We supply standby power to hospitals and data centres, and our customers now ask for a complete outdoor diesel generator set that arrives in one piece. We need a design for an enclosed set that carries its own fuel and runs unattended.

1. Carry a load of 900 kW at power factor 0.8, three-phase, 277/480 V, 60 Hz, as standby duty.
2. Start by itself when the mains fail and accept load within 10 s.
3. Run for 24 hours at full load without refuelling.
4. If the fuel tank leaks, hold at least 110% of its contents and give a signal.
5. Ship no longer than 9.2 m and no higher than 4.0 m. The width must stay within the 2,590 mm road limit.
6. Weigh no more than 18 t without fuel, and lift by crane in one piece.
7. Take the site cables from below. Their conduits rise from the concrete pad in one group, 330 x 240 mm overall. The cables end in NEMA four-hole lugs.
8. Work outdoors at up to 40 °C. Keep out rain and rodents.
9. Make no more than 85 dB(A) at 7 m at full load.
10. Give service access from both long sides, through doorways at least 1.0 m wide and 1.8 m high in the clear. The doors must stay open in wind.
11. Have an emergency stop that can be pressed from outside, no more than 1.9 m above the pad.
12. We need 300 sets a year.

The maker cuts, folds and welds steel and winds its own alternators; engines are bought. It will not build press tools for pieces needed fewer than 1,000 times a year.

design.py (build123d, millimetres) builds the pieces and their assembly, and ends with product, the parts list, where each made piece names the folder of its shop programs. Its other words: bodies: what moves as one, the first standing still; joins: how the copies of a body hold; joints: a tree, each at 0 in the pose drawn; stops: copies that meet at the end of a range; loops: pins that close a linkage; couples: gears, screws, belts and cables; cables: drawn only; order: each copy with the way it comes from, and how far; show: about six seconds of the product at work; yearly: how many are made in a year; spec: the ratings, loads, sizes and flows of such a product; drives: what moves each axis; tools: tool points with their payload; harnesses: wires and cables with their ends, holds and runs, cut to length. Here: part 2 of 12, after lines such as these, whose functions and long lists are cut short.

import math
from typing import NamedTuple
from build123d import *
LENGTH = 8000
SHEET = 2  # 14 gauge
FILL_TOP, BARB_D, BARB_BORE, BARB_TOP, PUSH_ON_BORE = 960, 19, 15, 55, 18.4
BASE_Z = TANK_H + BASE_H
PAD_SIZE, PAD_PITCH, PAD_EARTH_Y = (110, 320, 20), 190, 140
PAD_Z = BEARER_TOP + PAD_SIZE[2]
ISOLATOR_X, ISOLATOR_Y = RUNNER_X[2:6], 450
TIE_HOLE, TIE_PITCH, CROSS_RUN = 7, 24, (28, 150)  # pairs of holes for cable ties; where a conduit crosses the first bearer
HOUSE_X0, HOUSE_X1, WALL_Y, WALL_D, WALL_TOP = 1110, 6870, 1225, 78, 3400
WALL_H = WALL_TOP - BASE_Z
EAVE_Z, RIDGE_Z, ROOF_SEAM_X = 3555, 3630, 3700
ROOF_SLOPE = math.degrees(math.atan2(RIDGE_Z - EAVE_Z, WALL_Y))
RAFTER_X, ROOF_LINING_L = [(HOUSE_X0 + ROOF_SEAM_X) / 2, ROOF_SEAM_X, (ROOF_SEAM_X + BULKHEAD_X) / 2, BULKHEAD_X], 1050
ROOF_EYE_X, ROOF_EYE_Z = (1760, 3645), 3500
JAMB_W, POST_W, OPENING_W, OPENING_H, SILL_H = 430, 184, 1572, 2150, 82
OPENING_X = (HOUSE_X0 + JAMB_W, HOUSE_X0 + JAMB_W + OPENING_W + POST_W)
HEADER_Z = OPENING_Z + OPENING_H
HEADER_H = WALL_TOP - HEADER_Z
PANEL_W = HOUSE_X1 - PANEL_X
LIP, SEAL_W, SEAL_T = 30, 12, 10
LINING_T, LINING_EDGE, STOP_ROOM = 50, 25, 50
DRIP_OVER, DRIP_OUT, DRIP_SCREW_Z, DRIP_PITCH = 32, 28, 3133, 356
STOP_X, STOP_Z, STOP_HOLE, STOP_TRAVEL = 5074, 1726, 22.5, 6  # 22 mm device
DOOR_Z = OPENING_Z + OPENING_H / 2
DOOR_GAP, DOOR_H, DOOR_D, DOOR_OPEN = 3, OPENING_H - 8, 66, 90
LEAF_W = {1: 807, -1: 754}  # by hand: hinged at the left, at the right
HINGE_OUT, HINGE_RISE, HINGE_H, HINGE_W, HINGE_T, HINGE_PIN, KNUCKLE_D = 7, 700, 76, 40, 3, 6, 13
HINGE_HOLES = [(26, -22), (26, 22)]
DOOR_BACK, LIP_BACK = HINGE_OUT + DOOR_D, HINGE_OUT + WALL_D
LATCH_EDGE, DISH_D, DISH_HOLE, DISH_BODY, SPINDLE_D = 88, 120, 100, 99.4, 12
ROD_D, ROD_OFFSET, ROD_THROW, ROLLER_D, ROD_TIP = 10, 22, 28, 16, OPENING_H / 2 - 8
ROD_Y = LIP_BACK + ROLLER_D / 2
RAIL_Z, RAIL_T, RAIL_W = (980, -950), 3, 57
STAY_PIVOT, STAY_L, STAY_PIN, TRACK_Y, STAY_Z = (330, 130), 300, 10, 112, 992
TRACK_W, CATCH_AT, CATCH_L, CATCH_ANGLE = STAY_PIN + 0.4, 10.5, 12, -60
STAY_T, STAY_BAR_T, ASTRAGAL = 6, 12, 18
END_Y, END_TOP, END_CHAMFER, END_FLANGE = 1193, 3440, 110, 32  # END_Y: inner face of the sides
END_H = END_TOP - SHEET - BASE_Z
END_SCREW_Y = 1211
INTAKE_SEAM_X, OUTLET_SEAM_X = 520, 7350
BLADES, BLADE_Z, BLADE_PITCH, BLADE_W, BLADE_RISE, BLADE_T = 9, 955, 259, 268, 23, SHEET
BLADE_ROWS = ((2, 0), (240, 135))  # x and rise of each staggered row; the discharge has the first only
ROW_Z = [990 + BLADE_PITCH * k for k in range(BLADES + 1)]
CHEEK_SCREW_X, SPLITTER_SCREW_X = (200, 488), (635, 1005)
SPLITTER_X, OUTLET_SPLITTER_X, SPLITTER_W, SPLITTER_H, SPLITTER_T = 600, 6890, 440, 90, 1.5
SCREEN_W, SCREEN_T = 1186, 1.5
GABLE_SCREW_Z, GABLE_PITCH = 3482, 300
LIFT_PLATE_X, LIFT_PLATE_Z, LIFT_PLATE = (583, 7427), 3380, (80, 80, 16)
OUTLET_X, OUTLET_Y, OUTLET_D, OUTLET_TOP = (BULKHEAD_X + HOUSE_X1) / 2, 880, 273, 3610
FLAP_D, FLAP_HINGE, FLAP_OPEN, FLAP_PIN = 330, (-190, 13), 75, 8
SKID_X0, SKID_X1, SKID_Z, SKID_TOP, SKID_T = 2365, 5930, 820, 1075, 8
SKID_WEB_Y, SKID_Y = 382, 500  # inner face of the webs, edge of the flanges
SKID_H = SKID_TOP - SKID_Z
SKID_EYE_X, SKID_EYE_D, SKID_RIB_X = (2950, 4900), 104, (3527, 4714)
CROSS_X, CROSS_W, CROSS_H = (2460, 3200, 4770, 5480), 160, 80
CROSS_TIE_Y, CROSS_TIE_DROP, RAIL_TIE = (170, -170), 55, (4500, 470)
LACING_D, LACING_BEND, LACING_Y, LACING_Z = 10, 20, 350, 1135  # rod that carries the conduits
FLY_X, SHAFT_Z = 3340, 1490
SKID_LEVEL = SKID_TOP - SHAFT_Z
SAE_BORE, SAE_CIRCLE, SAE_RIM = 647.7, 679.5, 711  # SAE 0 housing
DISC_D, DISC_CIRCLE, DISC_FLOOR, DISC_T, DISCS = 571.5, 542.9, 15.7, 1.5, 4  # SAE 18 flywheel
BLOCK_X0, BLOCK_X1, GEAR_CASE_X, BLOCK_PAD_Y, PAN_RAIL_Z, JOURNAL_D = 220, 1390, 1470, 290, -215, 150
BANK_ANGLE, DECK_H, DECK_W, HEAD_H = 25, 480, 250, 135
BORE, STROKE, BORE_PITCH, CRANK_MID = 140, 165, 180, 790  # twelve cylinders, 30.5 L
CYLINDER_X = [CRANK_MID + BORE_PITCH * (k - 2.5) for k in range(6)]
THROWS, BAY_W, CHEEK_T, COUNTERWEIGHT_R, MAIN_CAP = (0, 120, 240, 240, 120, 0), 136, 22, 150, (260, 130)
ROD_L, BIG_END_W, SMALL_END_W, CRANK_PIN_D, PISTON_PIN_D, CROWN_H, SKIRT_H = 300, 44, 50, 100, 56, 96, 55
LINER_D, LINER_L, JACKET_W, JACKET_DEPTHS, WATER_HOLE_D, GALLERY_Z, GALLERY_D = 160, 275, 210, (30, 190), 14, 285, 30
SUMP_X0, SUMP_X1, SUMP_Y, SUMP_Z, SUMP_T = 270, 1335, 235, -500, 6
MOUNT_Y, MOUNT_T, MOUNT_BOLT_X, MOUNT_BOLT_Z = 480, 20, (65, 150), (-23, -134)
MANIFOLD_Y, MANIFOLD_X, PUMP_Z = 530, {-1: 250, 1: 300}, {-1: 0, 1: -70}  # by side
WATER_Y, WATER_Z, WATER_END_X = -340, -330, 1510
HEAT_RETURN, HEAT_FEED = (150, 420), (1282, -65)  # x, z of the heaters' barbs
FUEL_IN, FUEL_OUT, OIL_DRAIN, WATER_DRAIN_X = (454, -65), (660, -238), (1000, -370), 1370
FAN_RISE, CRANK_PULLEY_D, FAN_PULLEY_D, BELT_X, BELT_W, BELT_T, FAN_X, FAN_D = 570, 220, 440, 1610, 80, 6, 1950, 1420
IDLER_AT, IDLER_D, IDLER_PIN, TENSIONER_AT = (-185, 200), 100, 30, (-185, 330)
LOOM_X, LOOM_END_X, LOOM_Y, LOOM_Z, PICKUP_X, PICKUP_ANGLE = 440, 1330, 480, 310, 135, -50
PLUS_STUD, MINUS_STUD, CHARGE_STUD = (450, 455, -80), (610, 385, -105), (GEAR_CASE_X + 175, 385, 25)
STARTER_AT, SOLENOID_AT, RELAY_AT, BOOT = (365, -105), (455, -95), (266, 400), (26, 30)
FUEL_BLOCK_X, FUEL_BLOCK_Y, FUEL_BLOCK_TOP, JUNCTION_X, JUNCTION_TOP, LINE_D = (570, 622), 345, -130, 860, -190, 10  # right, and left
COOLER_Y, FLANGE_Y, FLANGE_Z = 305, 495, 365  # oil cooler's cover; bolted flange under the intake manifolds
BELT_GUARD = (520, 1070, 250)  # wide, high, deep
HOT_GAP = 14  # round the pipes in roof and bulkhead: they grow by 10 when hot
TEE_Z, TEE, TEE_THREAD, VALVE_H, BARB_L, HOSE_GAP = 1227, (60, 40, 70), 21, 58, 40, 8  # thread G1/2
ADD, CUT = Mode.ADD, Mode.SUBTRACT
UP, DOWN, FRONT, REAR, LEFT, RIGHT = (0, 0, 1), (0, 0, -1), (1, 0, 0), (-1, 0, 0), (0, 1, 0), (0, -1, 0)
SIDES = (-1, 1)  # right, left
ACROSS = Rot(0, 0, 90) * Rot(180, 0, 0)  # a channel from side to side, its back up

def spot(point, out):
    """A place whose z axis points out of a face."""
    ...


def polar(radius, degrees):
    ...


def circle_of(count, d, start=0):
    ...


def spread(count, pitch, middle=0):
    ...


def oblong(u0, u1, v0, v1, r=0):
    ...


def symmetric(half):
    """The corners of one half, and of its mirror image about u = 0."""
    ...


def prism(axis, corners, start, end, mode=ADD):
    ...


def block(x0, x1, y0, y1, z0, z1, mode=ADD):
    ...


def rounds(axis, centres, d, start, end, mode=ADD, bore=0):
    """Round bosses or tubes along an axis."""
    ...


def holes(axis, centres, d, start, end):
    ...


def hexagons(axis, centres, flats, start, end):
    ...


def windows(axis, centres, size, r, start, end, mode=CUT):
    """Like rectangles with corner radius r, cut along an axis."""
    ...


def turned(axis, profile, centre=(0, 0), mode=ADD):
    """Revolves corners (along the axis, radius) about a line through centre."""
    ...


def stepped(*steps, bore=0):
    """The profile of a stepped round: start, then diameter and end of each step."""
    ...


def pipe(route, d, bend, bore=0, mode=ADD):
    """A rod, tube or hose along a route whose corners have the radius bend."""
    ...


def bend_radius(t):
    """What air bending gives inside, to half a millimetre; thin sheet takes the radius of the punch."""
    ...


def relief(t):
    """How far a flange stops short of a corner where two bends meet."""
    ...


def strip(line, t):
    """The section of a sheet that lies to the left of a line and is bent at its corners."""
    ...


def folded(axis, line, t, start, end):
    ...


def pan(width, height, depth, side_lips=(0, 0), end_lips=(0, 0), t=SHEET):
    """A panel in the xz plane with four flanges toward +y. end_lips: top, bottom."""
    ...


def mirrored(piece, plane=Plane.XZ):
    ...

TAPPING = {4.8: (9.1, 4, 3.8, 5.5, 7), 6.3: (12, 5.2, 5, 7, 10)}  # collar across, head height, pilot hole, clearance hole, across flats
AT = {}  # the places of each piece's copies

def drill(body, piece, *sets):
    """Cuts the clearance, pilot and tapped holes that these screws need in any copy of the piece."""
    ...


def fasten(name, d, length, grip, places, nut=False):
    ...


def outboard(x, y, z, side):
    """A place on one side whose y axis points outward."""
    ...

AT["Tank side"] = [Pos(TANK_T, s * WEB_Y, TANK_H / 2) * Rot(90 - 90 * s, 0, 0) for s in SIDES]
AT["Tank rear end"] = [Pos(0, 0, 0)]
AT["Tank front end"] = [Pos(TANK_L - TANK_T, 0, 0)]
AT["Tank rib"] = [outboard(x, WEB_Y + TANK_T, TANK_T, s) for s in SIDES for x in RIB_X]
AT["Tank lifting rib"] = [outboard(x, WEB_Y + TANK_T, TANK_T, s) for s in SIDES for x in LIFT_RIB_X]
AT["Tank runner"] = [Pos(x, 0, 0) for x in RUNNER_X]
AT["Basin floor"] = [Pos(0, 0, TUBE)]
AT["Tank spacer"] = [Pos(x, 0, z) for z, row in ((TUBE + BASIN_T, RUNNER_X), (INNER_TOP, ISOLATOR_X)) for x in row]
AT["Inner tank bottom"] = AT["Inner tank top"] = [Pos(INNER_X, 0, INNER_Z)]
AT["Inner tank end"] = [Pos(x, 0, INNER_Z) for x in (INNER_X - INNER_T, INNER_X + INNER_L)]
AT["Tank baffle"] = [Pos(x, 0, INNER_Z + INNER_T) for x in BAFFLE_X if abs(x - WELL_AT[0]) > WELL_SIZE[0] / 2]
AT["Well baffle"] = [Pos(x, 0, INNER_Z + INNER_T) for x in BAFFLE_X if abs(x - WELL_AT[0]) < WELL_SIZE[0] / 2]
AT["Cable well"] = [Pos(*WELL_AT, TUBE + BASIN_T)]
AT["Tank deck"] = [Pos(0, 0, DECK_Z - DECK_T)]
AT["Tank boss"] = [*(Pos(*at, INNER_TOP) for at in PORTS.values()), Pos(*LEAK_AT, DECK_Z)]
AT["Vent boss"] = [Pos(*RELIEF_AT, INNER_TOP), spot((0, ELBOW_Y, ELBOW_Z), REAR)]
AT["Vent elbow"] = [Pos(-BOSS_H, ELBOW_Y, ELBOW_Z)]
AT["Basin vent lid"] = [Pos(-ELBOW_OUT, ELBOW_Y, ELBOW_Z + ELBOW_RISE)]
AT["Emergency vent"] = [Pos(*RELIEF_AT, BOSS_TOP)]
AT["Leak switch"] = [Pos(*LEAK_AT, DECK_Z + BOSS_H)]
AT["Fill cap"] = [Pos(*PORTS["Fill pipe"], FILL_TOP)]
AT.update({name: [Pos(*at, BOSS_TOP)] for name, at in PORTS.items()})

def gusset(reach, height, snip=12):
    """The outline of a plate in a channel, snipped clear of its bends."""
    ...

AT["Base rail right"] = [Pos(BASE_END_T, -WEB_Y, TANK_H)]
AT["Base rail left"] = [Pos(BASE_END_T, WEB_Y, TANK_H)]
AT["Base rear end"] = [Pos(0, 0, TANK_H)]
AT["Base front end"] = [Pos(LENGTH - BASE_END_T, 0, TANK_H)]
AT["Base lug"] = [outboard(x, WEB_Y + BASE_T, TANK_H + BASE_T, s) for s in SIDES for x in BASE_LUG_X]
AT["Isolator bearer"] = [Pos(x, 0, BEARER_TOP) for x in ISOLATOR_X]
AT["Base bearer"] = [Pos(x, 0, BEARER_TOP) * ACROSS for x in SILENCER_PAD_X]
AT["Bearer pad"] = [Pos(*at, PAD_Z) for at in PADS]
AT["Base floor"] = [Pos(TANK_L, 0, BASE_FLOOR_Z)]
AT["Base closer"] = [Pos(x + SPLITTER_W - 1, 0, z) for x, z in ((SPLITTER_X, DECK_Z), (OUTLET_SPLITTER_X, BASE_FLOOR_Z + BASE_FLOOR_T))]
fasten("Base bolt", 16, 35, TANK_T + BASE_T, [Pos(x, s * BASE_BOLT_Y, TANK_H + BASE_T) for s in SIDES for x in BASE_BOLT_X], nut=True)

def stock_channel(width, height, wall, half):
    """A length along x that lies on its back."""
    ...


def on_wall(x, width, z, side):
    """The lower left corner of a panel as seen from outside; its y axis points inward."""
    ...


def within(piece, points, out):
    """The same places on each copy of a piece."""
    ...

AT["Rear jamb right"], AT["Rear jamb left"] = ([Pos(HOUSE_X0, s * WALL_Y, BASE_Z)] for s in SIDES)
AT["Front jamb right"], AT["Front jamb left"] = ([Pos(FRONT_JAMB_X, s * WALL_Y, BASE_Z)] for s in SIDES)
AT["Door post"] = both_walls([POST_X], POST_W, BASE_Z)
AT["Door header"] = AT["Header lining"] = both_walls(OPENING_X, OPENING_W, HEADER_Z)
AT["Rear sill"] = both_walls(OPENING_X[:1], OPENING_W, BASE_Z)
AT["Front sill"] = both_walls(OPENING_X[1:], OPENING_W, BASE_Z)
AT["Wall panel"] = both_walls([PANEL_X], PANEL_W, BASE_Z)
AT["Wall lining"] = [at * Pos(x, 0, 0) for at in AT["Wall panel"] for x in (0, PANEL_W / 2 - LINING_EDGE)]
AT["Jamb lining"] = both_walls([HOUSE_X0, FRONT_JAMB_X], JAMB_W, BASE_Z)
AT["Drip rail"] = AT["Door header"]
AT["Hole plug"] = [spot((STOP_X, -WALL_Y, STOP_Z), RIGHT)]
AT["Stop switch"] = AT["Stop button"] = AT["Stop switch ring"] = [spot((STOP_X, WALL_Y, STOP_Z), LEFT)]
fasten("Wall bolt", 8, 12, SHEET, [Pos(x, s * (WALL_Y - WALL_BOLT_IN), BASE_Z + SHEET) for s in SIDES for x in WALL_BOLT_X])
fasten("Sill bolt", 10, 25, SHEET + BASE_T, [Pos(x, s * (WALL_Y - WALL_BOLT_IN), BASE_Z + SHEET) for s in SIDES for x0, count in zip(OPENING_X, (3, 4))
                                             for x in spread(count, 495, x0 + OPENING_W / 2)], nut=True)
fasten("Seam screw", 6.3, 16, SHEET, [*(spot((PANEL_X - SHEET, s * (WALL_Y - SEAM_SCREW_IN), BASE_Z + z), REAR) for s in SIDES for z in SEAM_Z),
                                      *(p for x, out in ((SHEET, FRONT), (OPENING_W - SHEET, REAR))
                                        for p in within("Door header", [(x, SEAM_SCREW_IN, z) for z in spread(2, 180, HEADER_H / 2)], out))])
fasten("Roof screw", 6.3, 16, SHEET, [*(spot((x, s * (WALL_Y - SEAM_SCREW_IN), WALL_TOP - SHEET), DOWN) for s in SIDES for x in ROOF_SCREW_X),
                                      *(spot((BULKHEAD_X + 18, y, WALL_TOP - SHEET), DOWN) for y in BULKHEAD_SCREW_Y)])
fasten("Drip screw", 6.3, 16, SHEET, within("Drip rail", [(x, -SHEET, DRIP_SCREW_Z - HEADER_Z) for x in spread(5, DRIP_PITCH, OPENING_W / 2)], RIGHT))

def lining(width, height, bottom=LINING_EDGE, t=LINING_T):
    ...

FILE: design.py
def make_wall_lining():
    """Two fill a panel, so that no hot air returns round the bulkhead."""
    return lining(PANEL_W / 2 + LINING_EDGE, WALL_H - LINING_EDGE, t=WALL_D - SHEET)


def make_header_lining():
    return lining(OPENING_W, HEADER_H, DRIP_SCREW_Z - HEADER_Z + 5)


def make_jamb_lining():
    edge = HINGE_HOLES[0][0] + 5
    with BuildPart() as slab:
        block(edge, JAMB_W - edge, SHEET, SHEET + LINING_T, LINING_EDGE, WALL_H - LINING_EDGE)
        holes("y", [(JAMB_W / 2, STOP_Z - BASE_Z)], STOP_ROOM, 0, WALL_D)
    return slab.part


DRIP_SECTION = strip([(-DRIP_OUT, 10), (0, 28), (0, 66)], SHEET)


def make_drip_rail():
    with BuildPart() as rail:
        prism("x", DRIP_SECTION, -DRIP_OVER, OPENING_W + DRIP_OVER)
        drill(rail, "Drip rail", "Drip screw")
    return rail.part


def make_hole_plug():
    r = STOP_HOLE / 2
    with BuildPart() as plug:
        turned("z", [(0, 0), (0, r - 1.3), (-9, r - 1.3), (-9, r - 0.5), (-SHEET, r + 0.4), (-SHEET, r - 0.1), (0, r - 0.1), (0, 17), (4, 17, 3), (5, 0)])
    return plug.part


def make_stop_switch():
    with BuildPart() as switch:
        turned("z", stepped(-48, 20, -14, 22, 0, 60, 2, 30, 12))
        holes("z", [(0, 0)], 14, -10, 12)
    return switch.part


def make_stop_switch_ring():
    with BuildPart() as ring:
        turned("z", stepped(-SHEET - 8, 30, -SHEET, bore=22))
    return ring.part


def make_stop_button():
    with BuildPart() as button:
        turned("z", [(-4, 0), (-4, 6.95), (12 + STOP_TRAVEL, 6.95), (12 + STOP_TRAVEL, 20), (29, 20, 6), (31, 0)])
    return button.part


# ================================================================ doors

class Door(NamedTuple):
    at: Location
    hand: int
    side: int

    @property
    def latch(self):
        return self.at * Pos(latch_x(self.hand), 0, 0)

    @property
    def pivot(self):
        return self.at * Pos(self.hand * STAY_PIVOT[0], STAY_PIVOT[1], STAY_Z)

    @property
    def stay(self):
        return self.pivot * Rot(0, 0, 90 - self.hand * (90 + STAY_ANGLE))


def latch_x(hand):
    return hand * (DOOR_GAP + LEAF_W[hand] - LATCH_EDGE)


def track_x(opened):
    """Where the stay's pin stands along a leaf that is open by so many degrees."""
    along, across, _ = Vector(STAY_PIVOT).rotate(Axis.Z, opened)
    return along + math.sqrt(STAY_L ** 2 - (across - TRACK_Y) ** 2)


STAY_ANGLE = math.degrees(math.asin((STAY_PIVOT[1] - TRACK_Y) / STAY_L))
DOORS = [Door(on_wall(x, OPENING_W, DOOR_Z, s) * Pos(OPENING_W * (hand < 0), -HINGE_OUT, 0), hand, s) for hand in (1, -1) for s in SIDES for x in OPENING_X]
AT["Wide leaf"] = AT["Wide leaf lining"] = AT["Wide leaf seal"] = [d.at for d in DOORS if d.hand > 0]
AT["Narrow leaf"] = AT["Narrow leaf lining"] = AT["Narrow leaf seal"] = [d.at for d in DOORS if d.hand < 0]
AT["Wide leaf rail"] = [at * Pos(0, DOOR_BACK, z) for at in AT["Wide leaf"] for z in RAIL_Z]
AT["Narrow leaf rail"] = [at * Pos(0, DOOR_BACK, z) for at in AT["Narrow leaf"] for z in RAIL_Z]
AT["Hinge fixed half"] = AT["Hinge moving half"] = [d.at * Pos(0, 0, z) * Rot(0, 90 - 90 * d.hand, 0) for d in DOORS for z in (-HINGE_RISE, HINGE_RISE)]
AT["Latch case"] = AT["Latch handle"] = AT["Latch ring"] = [d.latch for d in DOORS]
AT["Latch rod"] = [d.latch * Rot(0, turn, 0) * Pos(ROD_OFFSET, ROD_Y, 0) for d in DOORS for turn in (0, 180)]
AT["Stay bracket"] = [d.pivot for d in DOORS]
AT["Stay arm"] = [d.stay for d in DOORS]
AT["Stay bar"] = AT["Door header"]
STAY_BACK, STAY_TOP = LIP_BACK + STAY_BAR_T - STAY_PIVOT[1], OPENING_H / 2 - STAY_Z
fasten("Hinge screw", 4.8, 13, HINGE_T, within("Hinge fixed half", [(s * x, HINGE_OUT - HINGE_T, z) for s in SIDES for x, z in HINGE_HOLES], RIGHT))
fasten("Stay screw", 8, 16, STAY_T, within("Stay bracket", [(x, STAY_BACK + STAY_T, STAY_TOP - 14) for x in spread(2, 40)], LEFT))


def door_leaf(hand):
    """A leaf as if hinged at the left. The narrow one's free edge is an astragal, on which the wide one seals."""
    wide, gap = LEAF_W[hand], relief(SHEET)
    free_edge = [(wide, DOOR_D), (wide - 22, DOOR_D)] if hand > 0 else [(wide, WALL_D - SHEET), (wide + ASTRAGAL, WALL_D - SHEET)]
    with BuildPart() as tray:
        folded("z", [(22, DOOR_D), (0, DOOR_D), (0, 0), (wide, 0), *free_edge], SHEET, gap, DOOR_H - gap)
        folded("x", [(DOOR_D, DOOR_H), (0, DOOR_H), (0, 0), (DOOR_D, 0)], SHEET, gap, wide - gap)
        for z in (0, DOOR_H - LIP) if hand < 0 else ():
            block(wide - SHEET, wide + ASTRAGAL, WALL_D - gap, WALL_D, z, z + LIP, CUT)
    with BuildPart() as leaf:
        with Locations((DOOR_GAP, HINGE_OUT, -DOOR_H / 2)):
            add(tray.part)
        holes("y", [(abs(latch_x(hand)), 0)], DISH_HOLE, 0, HINGE_OUT + SHEET)
        holes("y", [(x, z + s * HINGE_RISE) for s in SIDES for x, z in HINGE_HOLES], TAPPING[4.8][2], 0, HINGE_OUT + SHEET)
    return leaf.part


def make_wide_leaf():
    return door_leaf(1)


def make_narrow_leaf():
    return mirrored(door_leaf(-1), Plane.YZ)


def leaf_lining(hand):
    skin = HINGE_OUT + SHEET
    with BuildPart() as slab:
        block(HINGE_HOLES[0][0] + 5, LEAF_W[hand] - LINING_EDGE, skin, skin + LINING_T, 7 - DOOR_H / 2, DOOR_H / 2 - 7)
        holes("y", [(abs(latch_x(hand)), 0)], DISH_D, 0, DOOR_BACK)
    return slab.part


def make_wide_leaf_lining():
    return leaf_lining(1)


def make_narrow_leaf_lining():
    return mirrored(leaf_lining(-1), Plane.YZ)


def leaf_seal(hand):
    """Drawn squeezed from 14. Its legs lie on the leaf's top and bottom flanges."""
    middle, edge = hand * (DOOR_GAP + LEAF_W[hand] / 2), hand * (DOOR_GAP + LEAF_W[hand])
    with BuildPart() as seal:
        for inset, mode in ((0, ADD), (SEAL_W, CUT)):
            windows("y", [(middle, 0)], (LEAF_W[hand] - 2 * inset, DOOR_H - 2 * inset), 3, DOOR_BACK, DOOR_BACK + SEAL_T, mode)
        windows("y", [(middle, z) for z in spread(2, DOOR_H - 2 * SHEET - 4)], (LEAF_W[hand] - 50, 4), 0, DOOR_BACK - SEAL_W, DOOR_BACK, ADD)
        if hand < 0:
            block(edge, edge + SEAL_W, DOOR_BACK, LIP_BACK, LIP - DOOR_H / 2, DOOR_H / 2 - LIP, CUT)
            block(edge, edge + SHEET, DOOR_BACK, LIP_BACK, -DOOR_H / 2, DOOR_H / 2, CUT)
    return seal.part


def make_wide_leaf_seal():
    return leaf_seal(1)


def make_narrow_leaf_seal():
    return leaf_seal(-1)


RAIL_SECTION = strip([(RAIL_W, 0), (0, 0), (0, -RAIL_W)], RAIL_T)


def leaf_rail(hand):
    """Stiffens a leaf, guides a latch rod, and has the stay's track, whose end stops the door. As the door swings back, the stay's thrust drives its pin into the catch."""
    start, end = track_x(DOOR_OPEN) + 0.2, track_x(0) + 3
    edge = DOOR_GAP + LEAF_W[hand] - (ASTRAGAL + 1 if hand > 0 else SHEET)
    with BuildPart() as rail:
        prism("x", RAIL_SECTION, DOOR_GAP + SEAL_W + 1, edge)
        block(0, LIP + 8, 0, RAIL_W, -relief(RAIL_T), 0, CUT)
        prism("z", [(edge, 22), (edge, RAIL_W), (edge - 35, RAIL_W)], -RAIL_T, 0, CUT)
        holes("z", [(x, ROD_Y - DOOR_BACK) for x in spread(2, 2 * ROD_OFFSET, abs(latch_x(hand)))], ROD_D + 0.4, -RAIL_T, 0)
        with BuildSketch():
            with Locations(((start + end) / 2, TRACK_Y - DOOR_BACK)):
                SlotCenterToCenter(end - start, TRACK_W)
            with Locations(Vector(start + CATCH_AT, TRACK_Y - DOOR_BACK) + Vector(polar(CATCH_L / 2, CATCH_ANGLE))):
                SlotCenterToCenter(CATCH_L, TRACK_W, rotation=CATCH_ANGLE)
        extrude(amount=-RAIL_T, mode=CUT)
    return rail.part


def make_wide_leaf_rail():
    return leaf_rail(1)


def make_narrow_leaf_rail():
    return mirrored(leaf_rail(-1), Plane.YZ)


def hinge_wing(way):
    prism("y", [(0, -HINGE_H / 2), (way * HINGE_W, -HINGE_H / 2, 14), (way * HINGE_W, HINGE_H / 2, 14), (0, HINGE_H / 2)], HINGE_OUT - HINGE_T, HINGE_OUT)
    Cylinder(KNUCKLE_D / 2, HINGE_H)
    holes("y", [(way * x, z) for x, z in HINGE_HOLES], TAPPING[4.8][3], 0, HINGE_OUT)


def make_hinge_fixed_half():
    with BuildPart() as half:
        hinge_wing(-1)
        Box(KNUCKLE_D + 3, KNUCKLE_D + 3, 44.2, mode=CUT)
        Cylinder(HINGE_PIN / 2, HINGE_H)
    return half.part


def make_hinge_moving_half():
    with BuildPart() as half:
        hinge_wing(1)
        for s in SIDES:
            block(-8, 8, -8, 8, s * 22, s * HINGE_H / 2, CUT)
        Cylinder(HINGE_PIN / 2 + 0.05, HINGE_H, mode=CUT)
    return half.part


DISH_FLOOR, ROD_ROOT = HINGE_OUT + 20, 2


def make_latch_case():
    with BuildPart() as case:
        turned("y", stepped(HINGE_OUT - 3, DISH_D, HINGE_OUT, DISH_BODY, DISH_FLOOR + 4, 34, ROD_Y - 14, 90, ROD_Y + 12))
        turned("y", [(0, 0), (0, 47), (DISH_FLOOR - 4, 44), (DISH_FLOOR, 40), (DISH_FLOOR, 0)], mode=CUT)
        holes("y", [(0, 0)], SPINDLE_D + 0.1, 0, ROD_Y)
        holes("y", [(0, 0)], 2 * ROD_OFFSET - 6, ROD_Y - 6.1, ROD_Y + 6.1)
        for s in SIDES:
            holes("z", [(s * ROD_OFFSET, ROD_Y)], ROD_D + 0.2, s * (ROD_ROOT - ROD_THROW), s * 50)
    return case.part


def make_latch_ring():
    with BuildPart() as ring:
        turned("y", stepped(HINGE_OUT + SHEET, DISH_D - 4, HINGE_OUT + SHEET + 10, bore=DISH_BODY))
    return ring.part


def make_latch_handle():
    with BuildPart() as handle:
        turned("y", stepped(HINGE_OUT + 4, 26, DISH_FLOOR - 0.1, SPINDLE_D, ROD_Y - 6, 2 * ROD_OFFSET - ROD_D - 0.4, ROD_Y + 6))
        windows("y", [(0, 0)], (20, 76), 8, HINGE_OUT - 6, HINGE_OUT + 8, ADD)
    return handle.part


def make_latch_rod():
    with BuildPart() as rod:
        turned("z", [*stepped(ROD_ROOT, ROD_D, ROD_TIP - 30, ROLLER_D, ROD_TIP - 7)[:-1], (ROD_TIP, 4), (ROD_TIP, 0)])
    return rod.part


def make_stay_bar():  # spreads the pull of two stays along a header's lip
    with BuildPart() as bar:
        prism("y", oblong(LIP + 2, OPENING_W - LIP - 2, -LIP, 12, 3), WALL_D, WALL_D + STAY_BAR_T)
        prism("y", oblong(latch_x(1) - 8, OPENING_W + latch_x(-1) + 2 * ROD_OFFSET + 8, -2 * LIP, -4, 6), WALL_D, WALL_D + STAY_BAR_T, CUT)  # for the latch rods
        drill(bar, "Stay bar", "Stay screw")
    return bar.part


def make_stay_bracket():
    eye = STAY_PIN / 2 + 0.1
    with BuildPart() as bracket:
        folded("x", [(STAY_BACK, STAY_TOP), (STAY_BACK, eye + 2), (20, eye + 2)], STAY_T, -32, 32)
        turned("z", stepped(-eye - 5, 30, -eye, STAY_PIN, eye, 30, eye + 2))
        drill(bracket, "Stay bracket", "Stay screw")
    return bracket.part


def make_stay_arm():
    with BuildPart() as arm:
        pipe([(0, 0, 0), (STAY_L, 0, 0), (STAY_L, 0, RAIL_Z[0] - STAY_Z - 10)], STAY_PIN - 0.2, 8)
        Cylinder(11, STAY_PIN)
        Cylinder(STAY_PIN / 2 + 0.05, STAY_PIN, mode=CUT)
    return arm.part


# ================================================================ roof

def under_roof(x, side):
    """A place on the underside of the ridge whose y axis runs down the slope."""
    return outboard(x, 0, RIDGE_Z, side) * Rot(-ROOF_SLOPE, 0, 0) * Pos(0, 0, -SHEET)


ROOF_LINE = [(WALL_Y - WALL_D, 0), (WALL_Y, 0), (WALL_Y, EAVE_Z - WALL_TOP), (0.12, RIDGE_Z - WALL_TOP)]  # the halves are welded along the ridge
OUTLETS = [(OUTLET_X, s * OUTLET_Y) for s in SIDES]
AT["Rear roof right"] = AT["Rear roof left"] = [Pos(HOUSE_X0, 0, WALL_TOP)]
AT["Front roof right"] = AT["Front roof left"] = [Pos(ROOF_SEAM_X, 0, WALL_TOP)]
AT["Gable"] = [Pos(HOUSE_X0, 0, WALL_TOP), Pos(HOUSE_X1, 0, WALL_TOP) * Rot(0, 0, 180)]
AT["Rafter"] = [Pos(ROOF_SEAM_X, 0, WALL_TOP) * Rot(0, 0, 180), *(Pos(x, 0, WALL_TOP) for x in RAFTER_X)]  # two stand back to back at the seam
AT["Roof lining"] = [under_roof((x0 + x1) / 2, s) * Pos(0, 5, 0) for x0, x1 in zip([HOUSE_X0, *RAFTER_X], RAFTER_X) for s in SIDES]
AT["Rain cap collar"] = AT["Rain cap flap"] = [Pos(*at, OUTLET_TOP) for at in OUTLETS]
fasten("Roof lifting bolt", 12, 20, SHEET, [spot((x, s * WALL_Y, ROOF_EYE_Z), (0, s, 0)) for s in SIDES for x in ROOF_EYE_X], nut=True)


def make_rear_roof_left():
    with BuildPart() as roof:
        folded("x", ROOF_LINE, SHEET, 0, ROOF_SEAM_X - HOUSE_X0)
        drill(roof, "Rear roof left", "Roof screw", "Roof lifting bolt")
    return roof.part


def make_rear_roof_right():
    return mirrored(make_rear_roof_left())


def make_front_roof_left():
    with BuildPart() as roof:
        folded("x", ROOF_LINE, SHEET, 0, HOUSE_X1 - ROOF_SEAM_X)
        drill(roof, "Front roof left", "Roof screw")
        with Locations(AT["Front roof left"][0].inverse() * under_roof(OUTLET_X, 1) * Pos(0, OUTLET_Y / math.cos(math.radians(ROOF_SLOPE)), 0)):
            Cylinder(OUTLET_D / 2 + HOT_GAP, 4 * SHEET, mode=CUT)
    return roof.part


def make_front_roof_right():
    return mirrored(make_front_roof_left())


def roof_bow():
    half, eave, gap = WALL_Y - SHEET, EAVE_Z - WALL_TOP - SHEET, relief(SHEET)
    with BuildPart() as rafter:
        prism("x", symmetric([(half, gap), (half, eave, bend_radius(SHEET) + 1), (0, RIDGE_Z - WALL_TOP - SHEET - 0.05)]), 0, SHEET)
        folded("y", [(0, 30), (0, 0), (30, 0)], SHEET, WALL_D + 2 - WALL_Y, WALL_Y - WALL_D - 2)
    return rafter.part


def make_rafter():
    with BuildPart() as rafter:
        add(roof_bow())
        drill(rafter, "Rafter", "Roof screw")
    return rafter.part


def make_gable():
    with BuildPart() as gable:
        add(roof_bow())
        drill(gable, "Gable", "Gable screw")
    return gable.part


def make_roof_lining():
    with BuildPart() as slab:
        block(-ROOF_LINING_L / 2, ROOF_LINING_L / 2, 0, WALL_Y - WALL_D - 10, -LINING_T, 0)
    return slab.part


def make_rain_cap_collar():
    y, z = FLAP_HINGE
    with BuildPart() as collar:
        turned("z", stepped(-22, OUTLET_D + 6, 0, bore=OUTLET_D))
        for x in (-9, 5):
            prism("x", [(-OUTLET_D / 2 - 1, -20), (-OUTLET_D / 2 - 1, -3), (y + 8, -3), (y + 8, z + 9, 6), (y - 10, z + 9, 6), (y - 10, -20)], x, x + 4)
        rounds("x", [FLAP_HINGE], FLAP_PIN, -9, 9)
        tail = Vector(-18, -11.05).rotate(Axis.Z, FLAP_OPEN)
        rounds("x", [(y + tail.X, z + tail.Y)], 6, -9, 9)  # stop
    return collar.part


def make_rain_cap_flap():
    y, z = FLAP_HINGE
    with BuildPart() as flap:
        turned("z", [(0, 0), (0, FLAP_D / 2 - 2), (3, FLAP_D / 2 - 2), (9, FLAP_D / 2 - 14), (9, 0)])
        prism("x", [(y - 30, z - 8), (-40, z - 8), (y + 30, z + 8), (y - 30, z + 8)], -4.8, 4.8)
        holes("x", [FLAP_HINGE], FLAP_PIN + 0.2, -5, 5)
    return flap.part


# ================================================================ intake and discharge modules

ENDS = [Pos(0, 0, 0), Pos(LENGTH, 0, 0) * Rot(0, 0, 180)]  # x runs inward from each end
OUTLET_HOOD_W = LENGTH - OUTLET_SEAM_X
SIDE_Y = END_Y + SHEET
for piece, x in (("Intake hood", 0), ("Intake box", INTAKE_SEAM_X), ("Discharge box", HOUSE_X1)):
    AT[piece + " right"], AT[piece + " left"] = ([Pos(x, s * END_Y, BASE_Z)] for s in SIDES)
AT["Discharge hood right"], AT["Discharge hood left"] = ([ENDS[1] * Pos(0, -s * END_Y, BASE_Z)] for s in SIDES)
AT["Intake roof"], AT["Discharge roof"] = ([end * Pos(0, 0, END_TOP)] for end in ENDS)
AT["Louvre cheek"] = [end * Pos(0, s * (END_Y - SHEET / 2), BASE_Z) for end in ENDS for s in SIDES]
AT["Louvre blade"] = [end * Pos(x, 0, BLADE_Z + rise + BLADE_PITCH * k) for end, rows in zip(ENDS, (BLADE_ROWS, BLADE_ROWS[:1])) for x, rise in rows for k in range(BLADES)]
AT["Splitter tray"] = AT["Splitter core"] = [Pos(x, END_Y, z - SPLITTER_H / 2) * Rot(90, 0, 0)
                                             for x, rows in ((SPLITTER_X, ROW_Z), (OUTLET_SPLITTER_X, ROW_Z[1:-1])) for z in rows]
AT["Rodent screen"] = [Pos(x + SPLITTER_W, s * (SCREEN_W / 2 + 1), ROW_Z[0]) for x in (SPLITTER_X, OUTLET_SPLITTER_X) for s in SIDES]
AT["Lifting plate"] = [outboard(x, SIDE_Y, LIFT_PLATE_Z, s) for x in LIFT_PLATE_X for s in SIDES]
MODULE_BOLT_X = (135, 410, 690, 990, 7110, 7500, 7865)
END_ROOF_SCREW_X = (160, 440, 700, 1040, 6940, 7280, 7540, 7840)
fasten("Module bolt", 8, 12, SHEET, [Pos(x, s * END_SCREW_Y, BASE_Z + SHEET) for x in MODULE_BOLT_X for s in SIDES])
fasten("Module screw", 6.3, 16, SHEET, [spot((x, s * END_SCREW_Y, z), out) for x, out, step in ((HOUSE_X0 - SHEET, REAR, 1), (HOUSE_X1 + SHEET, FRONT, 2))
                                        for s in SIDES for z in spread(9, 280, 2050)[::step]])
fasten("Hood screw", 6.3, 16, SHEET, [spot((x, s * END_SCREW_Y, z), out) for x, out in ((INTAKE_SEAM_X + SHEET, FRONT), (OUTLET_SEAM_X + SHEET, FRONT))
                                      for s in SIDES for z in spread(4, 720, 2150)])
fasten("Cheek screw", 6.3, 13, SHEET, [*(spot((x, s * SIDE_Y, z), (0, s, 0)) for s in SIDES for x in CHEEK_SCREW_X for z in ROW_Z),
                                       *(ENDS[1] * spot((x, s * SIDE_Y, z), (0, s, 0)) for s in SIDES for x in CHEEK_SCREW_X for z in ROW_Z[::BLADES])])
fasten("Splitter screw", 6.3, 13, SHEET, [spot((x, s * SIDE_Y, z), (0, s, 0)) for s in SIDES for x in SPLITTER_SCREW_X for z in ROW_Z])
fasten("End roof screw", 6.3, 13, SHEET, [Pos(x, s * END_SCREW_Y, END_TOP) for x in END_ROOF_SCREW_X for s in SIDES])
fasten("Gable screw", 6.3, 16, SHEET, [spot((x, y, GABLE_SCREW_Z), out) for x, out, step in ((HOUSE_X0 - SHEET, REAR, 1), (HOUSE_X1 + SHEET, FRONT, 4))
                                       for y in spread(9, GABLE_PITCH)[::step]])


def module_side(name, width, *sets, hood=False):
    """A side with its flanges toward +y. A hood's is cut off under the roof's chamfer."""
    with BuildPart() as side:
        pan(width, END_H, END_FLANGE)
        if hood:
            low = END_H - END_CHAMFER
            prism("y", [(0, low - 2), (5, low - 2), (5, low + 3), (END_CHAMFER - 3, END_H - 5), (END_CHAMFER + 4, END_H - 5), (END_CHAMFER + 4, END_H), (0, END_H)], 0, END_FLANGE, CUT)
        drill(side, name, "Module bolt", "Hood screw", "End roof screw", *sets)
    return side.part


def make_intake_hood_left():
    return module_side("Intake hood left", INTAKE_SEAM_X, "Cheek screw", hood=True)


def make_intake_hood_right():
    return mirrored(make_intake_hood_left())


def make_intake_box_left():
    return module_side("Intake box left", HOUSE_X0 - INTAKE_SEAM_X, "Splitter screw", "Module screw")


def make_intake_box_right():
    return mirrored(make_intake_box_left())


def make_discharge_box_left():
    return module_side("Discharge box left", OUTLET_SEAM_X - HOUSE_X1, "Module screw")


def make_discharge_box_right():
    return mirrored(make_discharge_box_left())


def make_discharge_hood_right():
    return module_side("Discharge hood right", OUTLET_HOOD_W, "Cheek screw", hood=True)


def make_discharge_hood_left():
    return mirrored(make_discharge_hood_right())


def module_roof(name, length):
    with BuildPart() as roof:
        folded("y", [(length - SHEET, GABLE_SCREW_Z - END_TOP + 16), (length - SHEET, 0), (END_CHAMFER, 0), (0, -END_CHAMFER)], SHEET, -WALL_Y, WALL_Y)
        drill(roof, name, "End roof screw", "Gable screw")
    return roof.part


def make_intake_roof():
    return module_roof("Intake roof", HOUSE_X0)


def make_discharge_roof():
    return module_roof("Discharge roof", LENGTH - HOUSE_X1)


def make_louvre_cheek():
    top = ROW_Z[-1] - BASE_Z + 25
    with BuildPart() as cheek:
        prism("y", [(1, 0), (512, 0), (512, top), (40, top), (1, top - 39)], -SHEET / 2, SHEET / 2)
        drill(cheek, "Louvre cheek", "Cheek screw")
    return cheek.part


BLADE_SECTION = strip([(BLADE_W, BLADE_RISE - 25), (BLADE_W, BLADE_RISE), (0, 0), (0, -20), (14, -20)], BLADE_T)


def make_louvre_blade():
    with BuildPart() as blade:
        prism("y", BLADE_SECTION, SHEET - END_Y, END_Y - SHEET)
    return blade.part


def make_splitter_tray():
    with BuildPart() as tray:
        pan(SPLITTER_W, 2 * END_Y, SPLITTER_H, t=SPLITTER_T)
        windows("y", [(SPLITTER_W / 2, z) for z in spread(6, 385, END_Y)], (320, 335), 20, 0, SPLITTER_T)
        drill(tray, "Splitter tray", "Splitter screw")
    return tray.part


def make_splitter_core():
    with BuildPart() as core:
        block(10, SPLITTER_W - 10, SPLITTER_T, SPLITTER_T + 80, 13, 2 * END_Y - 13)
    return core.part


def make_rodent_screen():
    slots = [Pos(y, z) * Wire.make_rect(370, 17) for y in spread(3, 385) for k in range(BLADES) for z in spread(8, 22, BLADE_PITCH * (k + 0.5))]
    rim = Pos(0, BASE_Z + END_H / 2 - ROW_Z[0]) * Wire.make_rect(SCREEN_W, END_H - 12)
    with BuildPart() as screen:
        extrude(Plane.YZ * Face(rim, slots), SCREEN_T, dir=FRONT, clean=False)
    return screen.part


def make_lifting_plate():
    with BuildPart() as plate:
        windows("y", [(0, 0)], LIFT_PLATE[:2], 6, 0, LIFT_PLATE[2], ADD)
        holes("y", [(0, 0)], 16, 0, LIFT_PLATE[2])  # M16, for a hoist ring
    return plate.part


# ================================================================ skid

SET = Pos(FLY_X, 0, SHAFT_Z)


def on_set(x, y, z):
    return FLY_X + x, y, SHAFT_Z + z


def on_shaft(x):
    return [SET * Pos(x, 0, 0)]


def bolt_circle(x, count, d, out, start=0, rise=0):
    return [spot(on_set(x, y, z + rise), out) for y, z in circle_of(count, d, start)]


ISOLATOR_H = SKID_Z - PAD_Z
AT["Spring isolator"] = [Pos(x, s * ISOLATOR_Y, PAD_Z) for s in SIDES for x in ISOLATOR_X]
AT["Skid rail right"], AT["Skid rail left"] = ([Pos(SKID_X0, s * SKID_WEB_Y, SKID_Z)] for s in SIDES)
AT["Skid cross member"] = [Pos(x, 0, SKID_TOP) * ACROSS for x in CROSS_X]
AT["Skid rib"] = [outboard(x, SKID_WEB_Y + SKID_T, SKID_Z + SKID_T, s) for s in SIDES for x in SKID_RIB_X]
AT["Pedestal foot"] = [outboard(FLY_X + sum(MOUNT_BOLT_X) / 2, MOUNT_Y, SKID_TOP, s) for s in SIDES]
AT["Pedestal"] = [at * Pos(0, 0, MOUNT_T) for at in AT["Pedestal foot"]]
LACING_ROUTE = [(x, LACING_Y, z) for x, z in ((CROSS_X[1], SKID_TOP), (CROSS_X[1], LACING_Z), (CROSS_X[2], LACING_Z), (CROSS_X[2], SKID_TOP))]
AT["Lacing rod"] = [Pos(LACING_ROUTE[0])]
fasten("Isolator screw", 12, 25, 8, within("Spring isolator", [(0, y, 8) for y in spread(2, PAD_PITCH)], UP))
fasten("Skid screw", 16, 30, SKID_T, within("Spring isolator", [(0, 0, ISOLATOR_H + SKID_T)], UP))
fasten("Mount bolt", 16, 50, MOUNT_T + SKID_T, [Pos(x, s * y, SKID_TOP + MOUNT_T) for s in SIDES for xs, y in (([FLY_X + x for x in MOUNT_BOLT_X], 440), (spread(2, 70, CROSS_X[2]), 245))
                                                for x in xs], nut=True)
fasten("Pedestal screw", 20, 50, MOUNT_T, [spot(on_set(x, s * (MOUNT_Y + MOUNT_T), z), (0, s, 0)) for s in SIDES for x in MOUNT_BOLT_X for z in MOUNT_BOLT_Z])


def make_spring_isolator():
    with BuildPart() as isolator:
        windows("z", [(0, 0)], (100, 230), 8, 0, 8, ADD)
        windows("z", [(0, 0)], (90, 140), 14, 8, 60, ADD)
        rounds("z", [(0, y) for y in spread(2, 66)], 60, 60, 85)
        windows("z", [(0, 0)], (100, 150), 16, 85, ISOLATOR_H, ADD)
        drill(isolator, "Spring isolator", "Isolator screw", "Skid screw")
    return isolator.part


def skid_rail(*sets):
    reach = SKID_Y - SKID_WEB_Y
    with BuildPart() as rail:
        folded("x", [(reach, SKID_H), (0, SKID_H), (0, 0), (reach, 0)], SKID_T, 0, SKID_X1 - SKID_X0)
        holes("y", [(x - SKID_X0, SKID_H / 2) for x in SKID_EYE_X], SKID_EYE_D, 0, SKID_T)
        holes("z", [(RAIL_TIE[0] - SKID_X0, y - SKID_WEB_Y) for y in spread(2, TIE_PITCH, RAIL_TIE[1])], SKID_T, SKID_H - SKID_T, SKID_H)
        drill(rail, "Skid rail left", "Skid screw", "Mount bolt", "Foot bolt", "Radiator screw", "Heater bracket screw", *sets)
    return rail.part


def make_skid_rail_left():
    return skid_rail("Junction box screw")


def make_skid_rail_right():
    return mirrored(skid_rail())


def make_skid_cross_member():
    with BuildPart() as member:
        stock_channel(CROSS_W, CROSS_H, SKID_T, SKID_WEB_Y)
        holes("y", [(y, z) for y in CROSS_TIE_Y for z in spread(2, TIE_PITCH, CROSS_TIE_DROP)], TIE_HOLE, 0, CROSS_W / 2)
        drill(member, "Skid cross member", "Mount bolt")
    return member.part


def make_skid_rib():
    with BuildPart() as rib:
        prism("x", gusset(SKID_Y - SKID_WEB_Y - SKID_T, SKID_H - 2 * SKID_T, 15), -SKID_T / 2, SKID_T / 2)
    return rib.part


def make_lacing_rod():
    return tube(LACING_ROUTE, LACING_D, LACING_BEND)


def make_pedestal_foot():
    with BuildPart() as foot:
        prism("z", oblong(-75, 75, -78, MOUNT_T, 4), 0, MOUNT_T)
        drill(foot, "Pedestal foot", "Mount bolt")
    return foot.part


def make_pedestal():
    top = 10 - SKID_LEVEL - MOUNT_T
    with BuildPart() as pedestal:
        prism("y", symmetric([(70, 0), (70, top, 8)]), 0, MOUNT_T)
        drill(pedestal, "Pedestal", "Pedestal screw")
    return pedestal.part


# ================================================================ engine, a bought unit

def on_bank(across, along):
    """y and z of a point on the left bank, measured from the middle of its deck."""
    return tuple(Vector(across, DECK_H + along).rotate(Axis.Z, -BANK_ANGLE))[:2]


def bores_x(side):
    """The left bank stands ahead of the right, so that two rods share each crank pin."""
    return [x + side * BIG_END_W / 2 for x in CYLINDER_X]


def slider_crank(side, x, throw):
    """The places of a connecting rod and its piston."""
    bank = SET * Pos(x, 0, 0) * Rot(-side * BANK_ANGLE, 0, 0)
    along, across = polar(STROKE / 2, throw - side * BANK_ANGLE)
    return bank * Pos(0, across, along) * Rot(math.degrees(math.asin(across / ROD_L)), 0, 0), bank * Pos(0, 0, along + math.sqrt(ROD_L ** 2 - across ** 2))


DECKS = [outboard(CRANK_MID + s * BIG_END_W / 2, 0, 0, s) * Rot(-BANK_ANGLE, 0, 0) * Pos(0, 0, DECK_H) for s in SIDES]
BORES = [(x, 0) for x in spread(len(CYLINDER_X), BORE_PITCH)]
MAINS_X = spread(len(CYLINDER_X) + 1, BORE_PITCH, CRANK_MID)
WATER_HOLES = [(0, y) for y in spread(2, (JACKET_W + LINER_D) / 2)]
for piece in ("Engine block", "Crankshaft", "Flywheel housing", "Gear case", "Oil pan", "Water pump", "Starter", "Charging alternator", "Oil filter head",
              "Bypass filter", "Fuel prefilter", "Belt tensioner", "Engine loom", "Sensor loom", *(f"{part} {side}" for side in ("right", "left") for part in (
                  "Intake manifold", "Compressor", "Turbine and manifold", "Injection pump"))):
    AT[piece] = [SET]
OIL_FILTERS, FUEL_FILTERS = [(x, -605) for x in (1093, 1234)], [(x, -520) for x in (1364, 1485)]
OIL_FILTER_Z, FUEL_FILTER_Z = 630, 105
AT["Cylinder heads"] = [SET * deck for deck in DECKS]
AT["Connecting rod"], AT["Piston"] = map(list, zip(*(slider_crank(s, x, throw) for s in SIDES for x, throw in zip(bores_x(s), THROWS))))
AT["Oil filter"] = [SET * Pos(*at, OIL_FILTER_Z) for at in OIL_FILTERS]
AT["Fuel filter"] = [SET * Pos(*at, FUEL_FILTER_Z) for at in FUEL_FILTERS]
AT["Fan hub"] = [SET * Pos(0, 0, FAN_RISE)]

AT["Idler pulley"] = [SET * Pos(0, *IDLER_AT)]
AT["Speed pickup"] = [SET * spot((PICKUP_X, *polar(SAE_RIM / 2 + 6, PICKUP_ANGLE)), (0, *polar(1, PICKUP_ANGLE)))]
AT["Terminal boot"] = [*(spot(on_set(x, RELAY_AT[1] + 40, 33), LEFT) for x in spread(2, 36, RELAY_AT[0])), spot(on_set(*PLUS_STUD[:2], -114), FRONT)]
AT["Drain cock handle"] = [Pos(on_set(WATER_DRAIN_X, -398, WATER_Z + 16))]
AT["Fan belt"] = on_shaft(BELT_X)
AT["Fan"] = [SET * Pos(FAN_X, 0, FAN_RISE)]
AT["Belt guard"] = [SET * Pos(GEAR_CASE_X + BELT_GUARD[2], -BELT_GUARD[0] / 2, -240) * Rot(0, 0, 90)]
fasten("Fan screw", 12, 35, 12, bolt_circle(FAN_X + 12, 6, 140, FRONT, rise=FAN_RISE))
fasten("Belt guard screw", 8, 16, SHEET, [spot(on_set(GEAR_CASE_X + SHEET, s * (BELT_GUARD[0] / 2 + 20), z), FRONT) for s in SIDES for z in (-120, 320)])


def barb(at, side, y):
    """A hose barb that stands out from y on one side; at is its x and z."""
    rounds("y", [at], BARB_D, side * (y - 8), side * (y + BARB_L), bore=BARB_BORE)


def cross_lines():
    """Fuel feed and return, from the block on the right round the oil pan to the junction on the left."""
    top = FUEL_OUT[1]
    pipe([(695, -305, top), (695, -305, -322), (235, -305, -322), (235, 305, -405), (880, 305, -440), (880, 305, top)], LINE_D, 20)
    pipe([(680, -290, top), (680, -290, -322), (344, -290, -322), (304, -290, -290), (252, -290, -290), (252, 290, -365), (290, 290, -365), (335, 290, -395),
          (840, 290, -420), (840, 290, top)], LINE_D, 20)
    for x, s, z in ((398, -1, -322), (493, 1, -411)):
        block(x - 10, x + 10, s * 275, s * 279, z, -190)
        block(x - 10, x + 10, s * 275, s * 314, z - 19, z + 19)


def bank_rooms():
    """The six bores under a deck, and the water jacket round their liners."""
    top, floor = (-depth for depth in JACKET_DEPTHS)
    with BuildPart() as rooms:
        windows("z", [(0, 0)], (len(BORES) * BORE_PITCH - 4, JACKET_W), 70, floor, top, ADD)
        holes("z", BORES, LINER_D, floor, top)
        rounds("z", [(x, y) for x, _ in BORES for _, y in WATER_HOLES], WATER_HOLE_D, top, 1)
        rounds("z", BORES, BORE, COUNTERWEIGHT_R - DECK_H, 1)
    return rooms.part


def crankcase():
    """Cuts a bay for each throw, frees the main bearing caps, and drills the oil ways to them."""
    skirt, (cap_w, cap_h) = [(SUMP_Y - 10, PAN_RAIL_Z), (250, -100)], MAIN_CAP
    bay = symmetric([*skirt, (250, 60), on_bank(110, -LINER_L), (0, (DECK_H - LINER_L) / math.cos(math.radians(BANK_ANGLE)))])
    for x in CYLINDER_X:
        prism("x", bay, x - BAY_W / 2, x + BAY_W / 2, CUT)
    prism("x", symmetric([*skirt, (250, 0), (cap_w / 2, 0), (cap_w / 2, -cap_h)]), CYLINDER_X[0], CYLINDER_X[-1], CUT)
    hexagons("z", [(x, y) for x in MAINS_X[1:-1] for y in spread(2, cap_w - 50)], 34, -cap_h - 16, -cap_h)
    holes("x", [(0, 0)], JOURNAL_D, BLOCK_X0, BLOCK_X1)
    holes("x", [(0, GALLERY_Z)], GALLERY_D, MAINS_X[0] - 15, BLOCK_X1)
    holes("z", [(x, 0) for x in MAINS_X], LINE_D, 0, GALLERY_Z)


def make_engine_block():
    outer, inner, rooms = on_bank(DECK_W / 2, 0), on_bank(-DECK_W / 2, 0), bank_rooms()
    with BuildPart() as body:
        prism("x", symmetric([(275, PAN_RAIL_Z), (275, -190), (250, -190), (270, -100), (270, 150), (258, 258), outer, inner, (0, 400)]), BLOCK_X0, BLOCK_X1)
        windows("y", [(x, 25) for x in MAINS_X[1:]], (18, 450), 0, -278, 274, ADD)  # main bearing webs
        windows("y", [(805, 290)], (1150, 16), 0, -300, 300, ADD)
        rounds("y", [(x, -120) for x in CYLINDER_X[2:5]], 90, -280, 0)  # hand holes
        hexagons("y", [(x, -120) for x in CYLINDER_X[2:4]], 22, -290, 0)
        hexagons("y", [(x, 190) for x in CYLINDER_X], 19, -276, 276)  # oil gallery plugs
        prism("y", oblong(238, 598, -8, 165, 30), -COOLER_Y, -260)
        prism("y", [(243, 0, 15), (290, 0, 15), (290, 75), (320, 75, 15), (320, 122, 15), (243, 122, 15)], -COOLER_Y - 18, -COOLER_Y)
        hexagons("y", [(x, z) for x in spread(4, 75, 455) for z in (10, 147)], 16, -COOLER_Y - 8, -COOLER_Y)
        prism("y", oblong(342, 563, -188, -14), -284, -250)  # carries the prefilter
        windows("y", [(557, 225), FUEL_IN], (130, 50), 6, -BLOCK_PAD_Y, -250, ADD)
        for s, xs, top in ((-1, FUEL_BLOCK_X, FUEL_BLOCK_TOP), (1, spread(2, 80, JUNCTION_X), JUNCTION_TOP)):
            prism("x", [(s * y, z) for y, z in ((250, top), (FUEL_BLOCK_Y, top), (FUEL_BLOCK_Y, -255), (280, -255), (280, -210), (250, -210))], *xs)
        windows("y", [(632, FUEL_OUT[1])], (150, 34), 8, -330, -280, ADD)
        barb(FUEL_OUT, -1, 330)
        cross_lines()
        filler = [(CYLINDER_X[4], -270, -120), (CYLINDER_X[4], -410, -120), (1010, -540, 20)]
        pipe(filler, 36, 50)
        with Locations(spot(filler[2], Vector(filler[2]) - filler[1])):
            Cylinder(30, 24)
        for s in SIDES:
            windows("y", [(930, PUMP_Z[s] + 20)], (180, 80), 8, 0, s * BLOCK_PAD_Y, ADD)  # pump pad
            block(HEAT_RETURN[0] - 25, BLOCK_X0 + 10, s * 180, s * 250, HEAT_RETURN[1] - 25, HEAT_RETURN[1] + 25)
            barb(HEAT_RETURN, s, 250)
        crankcase()
        add([deck * rooms for deck in DECKS], mode=CUT)
    return body.part


def pulley_rim(d):
    """The steps of a flanged pulley under the belt."""
    return BELT_X - 8, d + 14, BELT_X - 1, d, BELT_X + BELT_W + 1, d + 14, BELT_X + BELT_W + 8


def crank_throw():
    """A crank pin at the top, between two cheeks with counterweights."""
    half, shoulder = BAY_W / 2 - 1, CRANK_PIN_D / 2 + 12
    with BuildPart() as throw:
        for s in SIDES:
            prism("x", symmetric([(COUNTERWEIGHT_R + 5, -COUNTERWEIGHT_R - 5), (COUNTERWEIGHT_R + 5, -40), (JOURNAL_D / 2 + 15, 0), (shoulder, STROKE / 2 + shoulder, 55)]),
                  s * (half - CHEEK_T), s * half)
        rounds("x", [(0, STROKE / 2)], CRANK_PIN_D - 0.1, -half, half)
        rounds("x", [(0, 0)], 2 * COUNTERWEIGHT_R, -half, half, Mode.INTERSECT)
    return throw.part


def make_crankshaft():
    """With its flywheel, ring gear, damper and pulley."""
    throw = crank_throw()
    with BuildPart() as crank:
        turned("x", stepped(8, 610, 120, 636, 150, 200, BLOCK_X0 - 20.2, JOURNAL_D - 0.1, GEAR_CASE_X + 0.2, 190, 1490, 420, 1570, 150, *pulley_rim(CRANK_PULLEY_D)))
        turned("x", stepped(0, DISC_D, DISC_FLOOR, 300, 50), mode=CUT)
        windows("z", [(x, 0) for x in CYLINDER_X], (BAY_W - 2, JOURNAL_D), 0, -JOURNAL_D, JOURNAL_D)
        add([Pos(x, 0, 0) * Rot(-angle, 0, 0) * throw for x, angle in zip(CYLINDER_X, THROWS)])
        drill(crank, "Crankshaft", "Flywheel screw")
    return crank.part


def make_connecting_rod():
    half, bolts = BIG_END_W / 2 - 0.4, [(0, y) for y in spread(2, CRANK_PIN_D + 34)]
    with BuildPart() as rod:
        prism("x", symmetric([(32, 0), (22, ROD_L)]), -16, 16)
        for s in SIDES:
            prism("x", symmetric([(20, 85, 12), (15, ROD_L - 55, 12)]), s * 5, s * 16, CUT)  # leaves an I beam
        rounds("x", [(0, 0)], CRANK_PIN_D + 36, -half, half)
        rounds("x", [(0, ROD_L)], PISTON_PIN_D + 24, -SMALL_END_W / 2, SMALL_END_W / 2)
        windows("z", [(0, 0)], (30, CRANK_PIN_D + 64), 12, -42, 42, ADD)
        hexagons("z", bolts, 19, -54, -42)  # hold the cap
        holes("x", [(0, 0)], CRANK_PIN_D, -half, half)
        holes("x", [(0, ROD_L)], PISTON_PIN_D, -SMALL_END_W, SMALL_END_W)
    return rod.part


def make_piston():  # with its pin and three rings
    land, ring = BORE / 2 - 0.6, BORE / 2 - 0.05
    rings = [corner for z in spread(3, 12, CROWN_H - 32) for corner in ((z + 2, land), (z + 2, ring), (z - 2, ring), (z - 2, land))]
    with BuildPart() as piston:
        turned("z", [(CROWN_H - 10, 0), (CROWN_H - 26, 46, 9), (CROWN_H, 46), (CROWN_H, land), *rings, (40, land), (40, ring), (-SKIRT_H, ring),
                     (-SKIRT_H, land - 6), (-38, land - 6), (-38, 0)])
        windows("z", [(0, 0)], (SMALL_END_W + 2, 112), 10, -SKIRT_H, 50)
        rounds("x", [(0, 0)], PISTON_PIN_D - 0.1, -SMALL_END_W, SMALL_END_W)
        holes("x", [(0, 0)], PISTON_PIN_D / 2, -BORE, BORE)
    return piston.part
